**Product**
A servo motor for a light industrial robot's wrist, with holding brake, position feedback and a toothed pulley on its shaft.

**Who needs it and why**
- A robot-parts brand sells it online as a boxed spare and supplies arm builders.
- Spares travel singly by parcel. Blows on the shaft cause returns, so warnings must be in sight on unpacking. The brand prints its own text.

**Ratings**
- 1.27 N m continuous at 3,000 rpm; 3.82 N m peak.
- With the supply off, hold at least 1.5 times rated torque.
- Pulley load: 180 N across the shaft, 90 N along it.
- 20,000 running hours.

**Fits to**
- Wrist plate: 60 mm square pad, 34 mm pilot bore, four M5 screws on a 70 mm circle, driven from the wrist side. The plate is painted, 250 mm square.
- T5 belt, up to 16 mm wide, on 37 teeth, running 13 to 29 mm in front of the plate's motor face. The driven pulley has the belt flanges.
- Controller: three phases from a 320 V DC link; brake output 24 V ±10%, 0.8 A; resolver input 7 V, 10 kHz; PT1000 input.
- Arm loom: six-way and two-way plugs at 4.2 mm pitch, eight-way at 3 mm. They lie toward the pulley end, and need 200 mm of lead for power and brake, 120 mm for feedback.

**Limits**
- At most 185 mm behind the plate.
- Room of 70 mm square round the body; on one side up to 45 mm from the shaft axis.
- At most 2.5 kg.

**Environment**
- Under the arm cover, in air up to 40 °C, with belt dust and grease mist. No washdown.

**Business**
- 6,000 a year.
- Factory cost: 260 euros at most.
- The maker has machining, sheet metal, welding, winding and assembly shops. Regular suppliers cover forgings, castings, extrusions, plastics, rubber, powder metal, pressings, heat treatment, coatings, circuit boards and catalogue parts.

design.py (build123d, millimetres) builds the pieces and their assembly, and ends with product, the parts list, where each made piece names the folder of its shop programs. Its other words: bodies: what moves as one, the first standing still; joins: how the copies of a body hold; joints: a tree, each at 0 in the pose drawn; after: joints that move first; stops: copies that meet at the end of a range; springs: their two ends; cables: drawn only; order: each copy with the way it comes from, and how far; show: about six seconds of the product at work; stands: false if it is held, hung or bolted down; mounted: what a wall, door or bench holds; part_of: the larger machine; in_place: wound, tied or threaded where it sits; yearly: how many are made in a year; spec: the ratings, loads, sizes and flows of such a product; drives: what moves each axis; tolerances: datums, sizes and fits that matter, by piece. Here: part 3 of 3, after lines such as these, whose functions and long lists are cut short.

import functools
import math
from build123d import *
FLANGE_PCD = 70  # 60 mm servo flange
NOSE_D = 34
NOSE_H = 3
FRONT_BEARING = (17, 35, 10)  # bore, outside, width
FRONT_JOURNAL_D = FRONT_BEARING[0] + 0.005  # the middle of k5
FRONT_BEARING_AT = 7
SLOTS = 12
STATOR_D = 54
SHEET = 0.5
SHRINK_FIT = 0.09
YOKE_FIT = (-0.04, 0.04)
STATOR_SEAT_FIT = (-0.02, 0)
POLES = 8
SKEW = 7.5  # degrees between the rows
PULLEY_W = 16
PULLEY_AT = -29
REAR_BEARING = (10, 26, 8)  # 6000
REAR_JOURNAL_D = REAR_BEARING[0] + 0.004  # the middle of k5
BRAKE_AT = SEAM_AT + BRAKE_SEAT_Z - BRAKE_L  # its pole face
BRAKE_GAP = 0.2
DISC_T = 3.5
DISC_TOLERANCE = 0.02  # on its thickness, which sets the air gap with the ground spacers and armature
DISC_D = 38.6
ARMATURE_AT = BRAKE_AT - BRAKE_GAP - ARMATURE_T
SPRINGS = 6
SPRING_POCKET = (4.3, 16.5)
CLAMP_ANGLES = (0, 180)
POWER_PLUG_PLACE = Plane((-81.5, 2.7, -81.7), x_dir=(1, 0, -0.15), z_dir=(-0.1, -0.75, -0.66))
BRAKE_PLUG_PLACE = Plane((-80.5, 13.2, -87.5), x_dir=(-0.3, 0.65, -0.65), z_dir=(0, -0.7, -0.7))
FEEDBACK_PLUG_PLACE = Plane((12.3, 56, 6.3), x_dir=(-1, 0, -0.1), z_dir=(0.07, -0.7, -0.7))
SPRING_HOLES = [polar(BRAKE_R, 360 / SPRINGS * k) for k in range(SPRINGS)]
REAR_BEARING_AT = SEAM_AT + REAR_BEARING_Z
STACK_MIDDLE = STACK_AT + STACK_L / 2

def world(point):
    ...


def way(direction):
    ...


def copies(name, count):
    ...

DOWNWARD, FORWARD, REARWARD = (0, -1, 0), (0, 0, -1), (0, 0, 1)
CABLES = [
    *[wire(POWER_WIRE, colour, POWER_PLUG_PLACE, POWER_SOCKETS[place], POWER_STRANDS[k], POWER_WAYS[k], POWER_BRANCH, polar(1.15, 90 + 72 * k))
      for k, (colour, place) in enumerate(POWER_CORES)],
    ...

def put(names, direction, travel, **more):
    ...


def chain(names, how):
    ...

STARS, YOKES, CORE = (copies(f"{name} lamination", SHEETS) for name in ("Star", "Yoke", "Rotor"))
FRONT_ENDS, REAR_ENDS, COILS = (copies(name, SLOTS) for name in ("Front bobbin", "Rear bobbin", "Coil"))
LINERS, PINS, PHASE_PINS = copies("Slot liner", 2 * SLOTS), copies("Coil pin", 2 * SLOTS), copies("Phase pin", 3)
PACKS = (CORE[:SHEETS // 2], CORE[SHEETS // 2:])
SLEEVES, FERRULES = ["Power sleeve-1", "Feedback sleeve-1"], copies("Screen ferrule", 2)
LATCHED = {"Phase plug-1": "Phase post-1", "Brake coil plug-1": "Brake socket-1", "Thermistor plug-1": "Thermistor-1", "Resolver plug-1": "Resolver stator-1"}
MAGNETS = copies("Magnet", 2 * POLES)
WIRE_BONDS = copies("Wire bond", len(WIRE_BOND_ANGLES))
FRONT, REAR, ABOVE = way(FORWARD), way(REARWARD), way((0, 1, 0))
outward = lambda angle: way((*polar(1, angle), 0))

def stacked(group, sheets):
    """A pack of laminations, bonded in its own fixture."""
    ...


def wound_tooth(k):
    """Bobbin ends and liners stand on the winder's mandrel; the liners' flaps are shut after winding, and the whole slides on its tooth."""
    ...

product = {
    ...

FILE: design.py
    # The friction disc turns with the rotor, but floats along its hub by half the air gap
    "bodies": {
        "housing": ["Main housing-1"],
        "rotor": ["Shaft-1", *CORE, *MAGNETS, "Rotor band-1", *copies("Balance ring", 2), "Front bearing inner-1", "Rear bearing inner-1", "Circlip-1", "Pulley key-1", "Pulley-1",
                  "Pulley washer-1", "Pulley screw-1", "Hub key-1", "Brake hub-1", "Friction disc-1", "Resolver key-1", "Resolver rotor-1", "Resolver shim-1", "Resolver nut-1"],
        "armature": ["Armature-1"],
    },
    "joins": [
        *chain(STARS, "glue"), *chain(YOKES, "glue"), *chain(PACKS[0], "glue"), *chain(PACKS[1], "glue"),  # bonding varnish, baked
        *[[a, b, "glue"] for a, b in zip(STARS, YOKES)],
        *[[name, "Main housing-1", "press"] for name in YOKES],  # shrunk into the heated housing
        *[[name, "Shaft-1", "glue"] for name in (*CORE, *copies("Balance ring", 2), "Brake hub-1", "Resolver rotor-1")],
        *[[name, f"{end} potting-1", "glue"] for end, names in (("Front", FRONT_ENDS), ("Rear", REAR_ENDS)) for name in names],
        *[[f"{end} potting-1", "Main housing-1", "glue"] for end in ("Front", "Rear")],
        *[[name, COILS[k // 2], "glue"] for k, name in enumerate(LINERS)],
        *[[a, b, "linked"] for a, b in zip(COILS, REAR_ENDS)],
        *[[name, other, how] for k, name in enumerate(PINS) for other, how in ((REAR_ENDS[k // 2], "overmould"), (COILS[k // 2], "solder"), ("Ring board-1", "solder"))],
        *[[name, other, how] for name in PHASE_PINS for other, how in (("Phase post-1", "overmould"), ("Ring board-1", "solder"))],
        *[[name, "Rear potting-1", "glue"] for name in ("Ring board-1", "Phase post-1", "Thermistor-1")],
        *[[a, b, "snap"] for a, b in LATCHED.items()],
        *[[name, f"Balance ring-{k // POLES + 1}", "glue"] for k, name in enumerate(MAGNETS)],  # the epoxy bonds them to every sheet under them too
        *[[name, "Rotor band-1", "glue"] for name in copies("Balance ring", 2)],
        # Bearings, seal and dowel are drawn at their nominal sizes; their tolerance classes give the interference
        *[[name, "Shaft-1", "press"] for name in ("Front bearing inner-1", "Rear bearing inner-1")],
        ["Lip seal-1", "Bearing keeper-1", "press"],
        ["Dowel-1", "Main housing-1", "press"],
        ["Circlip-1", "Shaft-1", "snap"],
        *[[name, "Shaft-1", "glue"] for name in ("Pulley screw-1", "Resolver nut-1")],  # thread locker
        ["Brake coil-1", "Magnet body-1", "glue"],
        *[[name, "Rear housing-1", "glue"] for name in ("Brake socket-1", *WIRE_BONDS)],
        *[[name, "Outlet cap-1", "clamp"] for name in SLEEVES],
        *[[a, b, "crimp"] for a, b in zip(FERRULES, SLEEVES)],
        *[[name, "Outlet potting-1", "glue"] for name in ("Outlet cap-1", *FERRULES)],
        *chain(["Power sleeve-1", "Power shrink tube-1", "Breakout boot-1"], "glue"),
        ["Feedback sleeve-1", "Feedback shrink tube-1", "glue"],
        *[[name, "Main housing-1", "glue"] for name in (*copies("Warning label", 3), *copies("Strike label", 4), "Rating label-1")],
    ],
    "joints": [
        {"name": "shaft", "type": "hinge", "on": "housing", "moves": "rotor", "at": world((0, 0, STACK_MIDDLE)), "axis": FRONT, "after": {"brake": BRAKE_GAP}},
        # The springs close the brake; its coil, which the controller only switches, opens it.
        {"name": "brake", "type": "slide", "on": "housing", "moves": "armature", "at": world((0, 0, ARMATURE_AT)), "axis": REAR, "range": [0, BRAKE_GAP]},
    ],
    "stops": [{"joint": "brake", "at": 0, "between": ["Armature-1", "Friction disc-1"]}, {"joint": "brake", "at": BRAKE_GAP, "between": ["Armature-1", "Magnet body-1"]}],
    "springs": [{"copy": name, "from": ["housing", world((*p, BRAKE_AT + SPRING_POCKET[1]))], "to": ["armature", world((*p, BRAKE_AT - BRAKE_GAP))]}
                for name, p in zip(copies("Brake spring", SPRINGS), SPRING_HOLES)],
    "drives": [
        # All twelve coils drive all sixteen magnets. The speed is the rated 3000 rpm; it runs to twice that with less torque
        # At rated torque the winding loses 43 W cold and 63 W hot; liners and resin lead that into the housing. On its wrist plate it stays under 145 C, the housing under 130 C.
        {"joint": "shaft", "by": ["Coil-1", "Magnet-1"], "rated": 1.27, "peak": 3.82, "speed": 18000, "brake": True},
    ],
    "cables": CABLES,
    "order": [
        {"put": ["Main housing-1"]},
        put("Dowel-1", REAR, 10),
        {"group": "stator", "steps": [
            {"put": [STARS[0]]},
            *[put(name, REAR, 3) for name in STARS[1:]],
            *[step for k in range(SLOTS) for step in wound_tooth(k)],
            stacked("yoke", YOKES),
            put("@yoke", FRONT, 65),
            {"group": "board", "steps": [
                {"put": ["Ring board-1"]},
                {"group": "post", "steps": [{"put": PHASE_PINS}, put("Phase post-1", REAR, 60)]},  # it is moulded over the pins
                put("@post", REAR, 5)]},
            put("@board", REAR, 10)]},
        put("@stator", REAR, 108),
        *[{"put": [f"{end} potting-1"], "in_place": "poured"} for end in ("Front", "Rear")],  # under vacuum, round a mandrel
        put(["Front bearing outer-1", "Front bearing inner-1"], FRONT, 20),  # it slides into its seat; the housing then stands flange down, with a tubular anvil under the inner ring
        {"group": "rotor", "steps": [
            {"put": ["Shaft-1"]},
            put("Balance ring-1", REAR, 142),
            *[step for k, pack in enumerate(PACKS) for step in (stacked(f"pack {k + 1}", pack), put(f"@pack {k + 1}", REAR, 138))],
            put("Balance ring-2", REAR, 82),
            *[put(name, outward(360 / POLES * k + SKEW * (0.5 - k // POLES)), 10) for k, name in enumerate(MAGNETS)],
            {"put": ["Rotor band-1"], "in_place": "wound"},
            put("Hub key-1", ABOVE, 12),
            put("Brake hub-1", REAR, 75),
            {"group": "brake", "steps": [
                {"put": ["Magnet body-1"]},
                put("Brake coil-1", FRONT, 20),
                put(copies("Brake spring", SPRINGS), FRONT, 20),
                put("Armature-1", FRONT, 10),
                put(copies("Brake spacer", 3), FRONT, 10),
                put("Friction disc-1", FRONT, 10),  # a toothed mandrel centres it until the screws are tight
                put("Fixed plate-1", FRONT, 10),
                put(copies("Plate screw", 3), FRONT, 20)]},
            put("@brake", REAR, 70),  # opened by 24 V, and turned until its disc slips on the hub: in view, and with nothing pressed
            put(["Rear bearing outer-1", "Rear bearing inner-1"], REAR, 40),
            put("Resolver key-1", ABOVE, 6),
            {"group": "rear end", "steps": [
                {"put": ["Rear housing-1"]}, put("Housing O-ring-1", FRONT, 8), put("Wave washer-1", FRONT, 20), put("Brake socket-1", REAR, 30)]},
            put("@rear end", REAR, 45),  # the coil's two contacts are first clicked into the socket
            put(copies("Brake screw", 3), FRONT, 40)]},
        # A guide through anvil and front bearing keeps the magnets off the stator; the phase post passes brake and shield, and no wire is fed.
        put("@rotor", REAR, 180),  # the ram bears on the shaft's rear end and presses it into the inner ring up to its collar: 3 kN at most, and none of it through the balls
        put(copies("Sealing ring", 4), REAR, 30),
        put(copies("Tie screw", 4), REAR, 50),
        put("Circlip-1", FRONT, 35),
        {"group": "nose", "steps": [{"put": ["Bearing keeper-1"]}, put("Keeper O-ring-1", REAR, 5), put("Lip seal-1", FRONT, 10)]},
        put("@nose", FRONT, 35),
        put(copies("Keeper screw", 3), FRONT, 15),
        put("Thermistor-1", REAR, 80),
        put(["Resolver stator-1", "Resolver rotor-1"], REAR, 30),
        put("Resolver shim-1", REAR, 12),
        put("Resolver nut-1", REAR, 12),  # 2 N m, since the key takes the torque
        put(copies("Resolver clamp", len(CLAMP_ANGLES)), REAR, 25),
        put(copies("Clamp screw", len(CLAMP_ANGLES)), REAR, 30),  # brake open, a direct current from U to V holds the rotor, and the stator is turned to zero
        {"group": "harness", "steps": [
            {"put": ["Outlet cap-1"]},
            *[step for name, ferrule in zip(SLEEVES, FERRULES) for step in (
                {"group": f"crimped {name}", "steps": [{"put": [name]}, put(ferrule, REAR, 5)]}, put(f"@crimped {name}", way(DOWNWARD), 10))],
            put("Outlet seal-1", way(DOWNWARD), 10),
            {"put": ["Outlet potting-1"], "in_place": "poured"},
            *[{"put": [name], "in_place": "threaded"} for name in ("Power shrink tube-1", "Breakout boot-1", "Feedback shrink tube-1")],
            *[put(f"{name} plug-1", way(place.z_dir), 10) for name, place in (("Power", POWER_PLUG_PLACE), ("Brake", BRAKE_PLUG_PLACE), ("Feedback", FEEDBACK_PLUG_PLACE))]]},
        put("@harness", ABOVE, 20),  # made and tested on the bench; its four small plugs and two tags drop through the slot
        put(copies("Cap screw", 2), ABOVE, 15),
        put(copies("Earth tag", 2), REAR, 25),
        put(copies("Lock washer", 2), REAR, 25),
        put(copies("Earth screw", 2), REAR, 30),
        put(list(LATCHED), REAR, 20),
        {"put": WIRE_BONDS, "in_place": "poured"},
        put("Cover gasket-1", REAR, 10),
        put("Rear cover-1", REAR, 10),
        put(copies("Cover screw", 4), REAR, 15),
        put("Pulley key-1", ABOVE, 12),
        put("Pulley-1", FRONT, 25),
        put("Pulley washer-1", FRONT, 10),
        put("Pulley screw-1", FRONT, 20),  # 6 N m
        put(["Warning label-1", "Strike label-1"], ABOVE, 2),
        put(["Warning label-2", "Strike label-2"], outward(180), 2),
        put(["Warning label-3", "Strike label-3"], way(DOWNWARD), 2),
        put("Strike label-4", outward(0), 2),
        put("Rating label-1", ABOVE, 0.5),
    ],
    "show": [
        {"move": {"brake": BRAKE_GAP}, "seconds": 0.4},
        {"move": {"shaft": 720}, "seconds": 2.5},
        {"move": {"shaft": -180}, "seconds": 2},
        {"move": {"shaft": 0}, "seconds": 0.8},
        {"move": {"brake": 0}, "seconds": 0.4},
    ],

    "tolerances": {
        "Friction disc": {"datums": [[DISC_D / 2 - 1, 0, 0]], "features": [{"at": [DISC_D / 2 - 1, 0, DISC_T], "place": DISC_TOLERANCE}]},
        "Shaft": {"features": [{"at": [FRONT_JOURNAL_D / 2, 0, FRONT_BEARING_AT + FRONT_BEARING[2] / 2], "size": "js5"},
                               {"at": [REAR_JOURNAL_D / 2, 0, REAR_BEARING_AT + REAR_BEARING[2] / 2], "size": "js5"}]},
        "Main housing": {"features": [{"at": [FRONT_BEARING[1] / 2, 0, FRONT_BEARING_AT + FRONT_BEARING[2] / 2], "size": "H7"},
                                      {"at": [STATOR_D / 2, 0, STACK_MIDDLE], "size": STATOR_SEAT_FIT}]},
        "Yoke lamination": {"features": [{"at": [0, -(STATOR_D + SHRINK_FIT) / 2, SHEET / 2], "size": YOKE_FIT}]},
        "Bearing keeper": {"features": [{"at": [NOSE_D / 2, 0, -NOSE_H / 2], "size": "h7"}]},
    },
    "spec": {
        "grams": 2100,
        "mates": [["Main housing-1", f"PCD {FLANGE_PCD}"]],
        "loads": [{"on": "Pulley-1", "newtons": 180, "way": way(DOWNWARD), "at": world((0, 0, PULLEY_AT + PULLEY_W / 2))},
                  {"on": "Pulley-1", "newtons": 90, "way": REAR, "at": world((0, 0, PULLEY_AT))},
                  {"joint": "shaft", "newton_metres": 3.82}],
    },
}
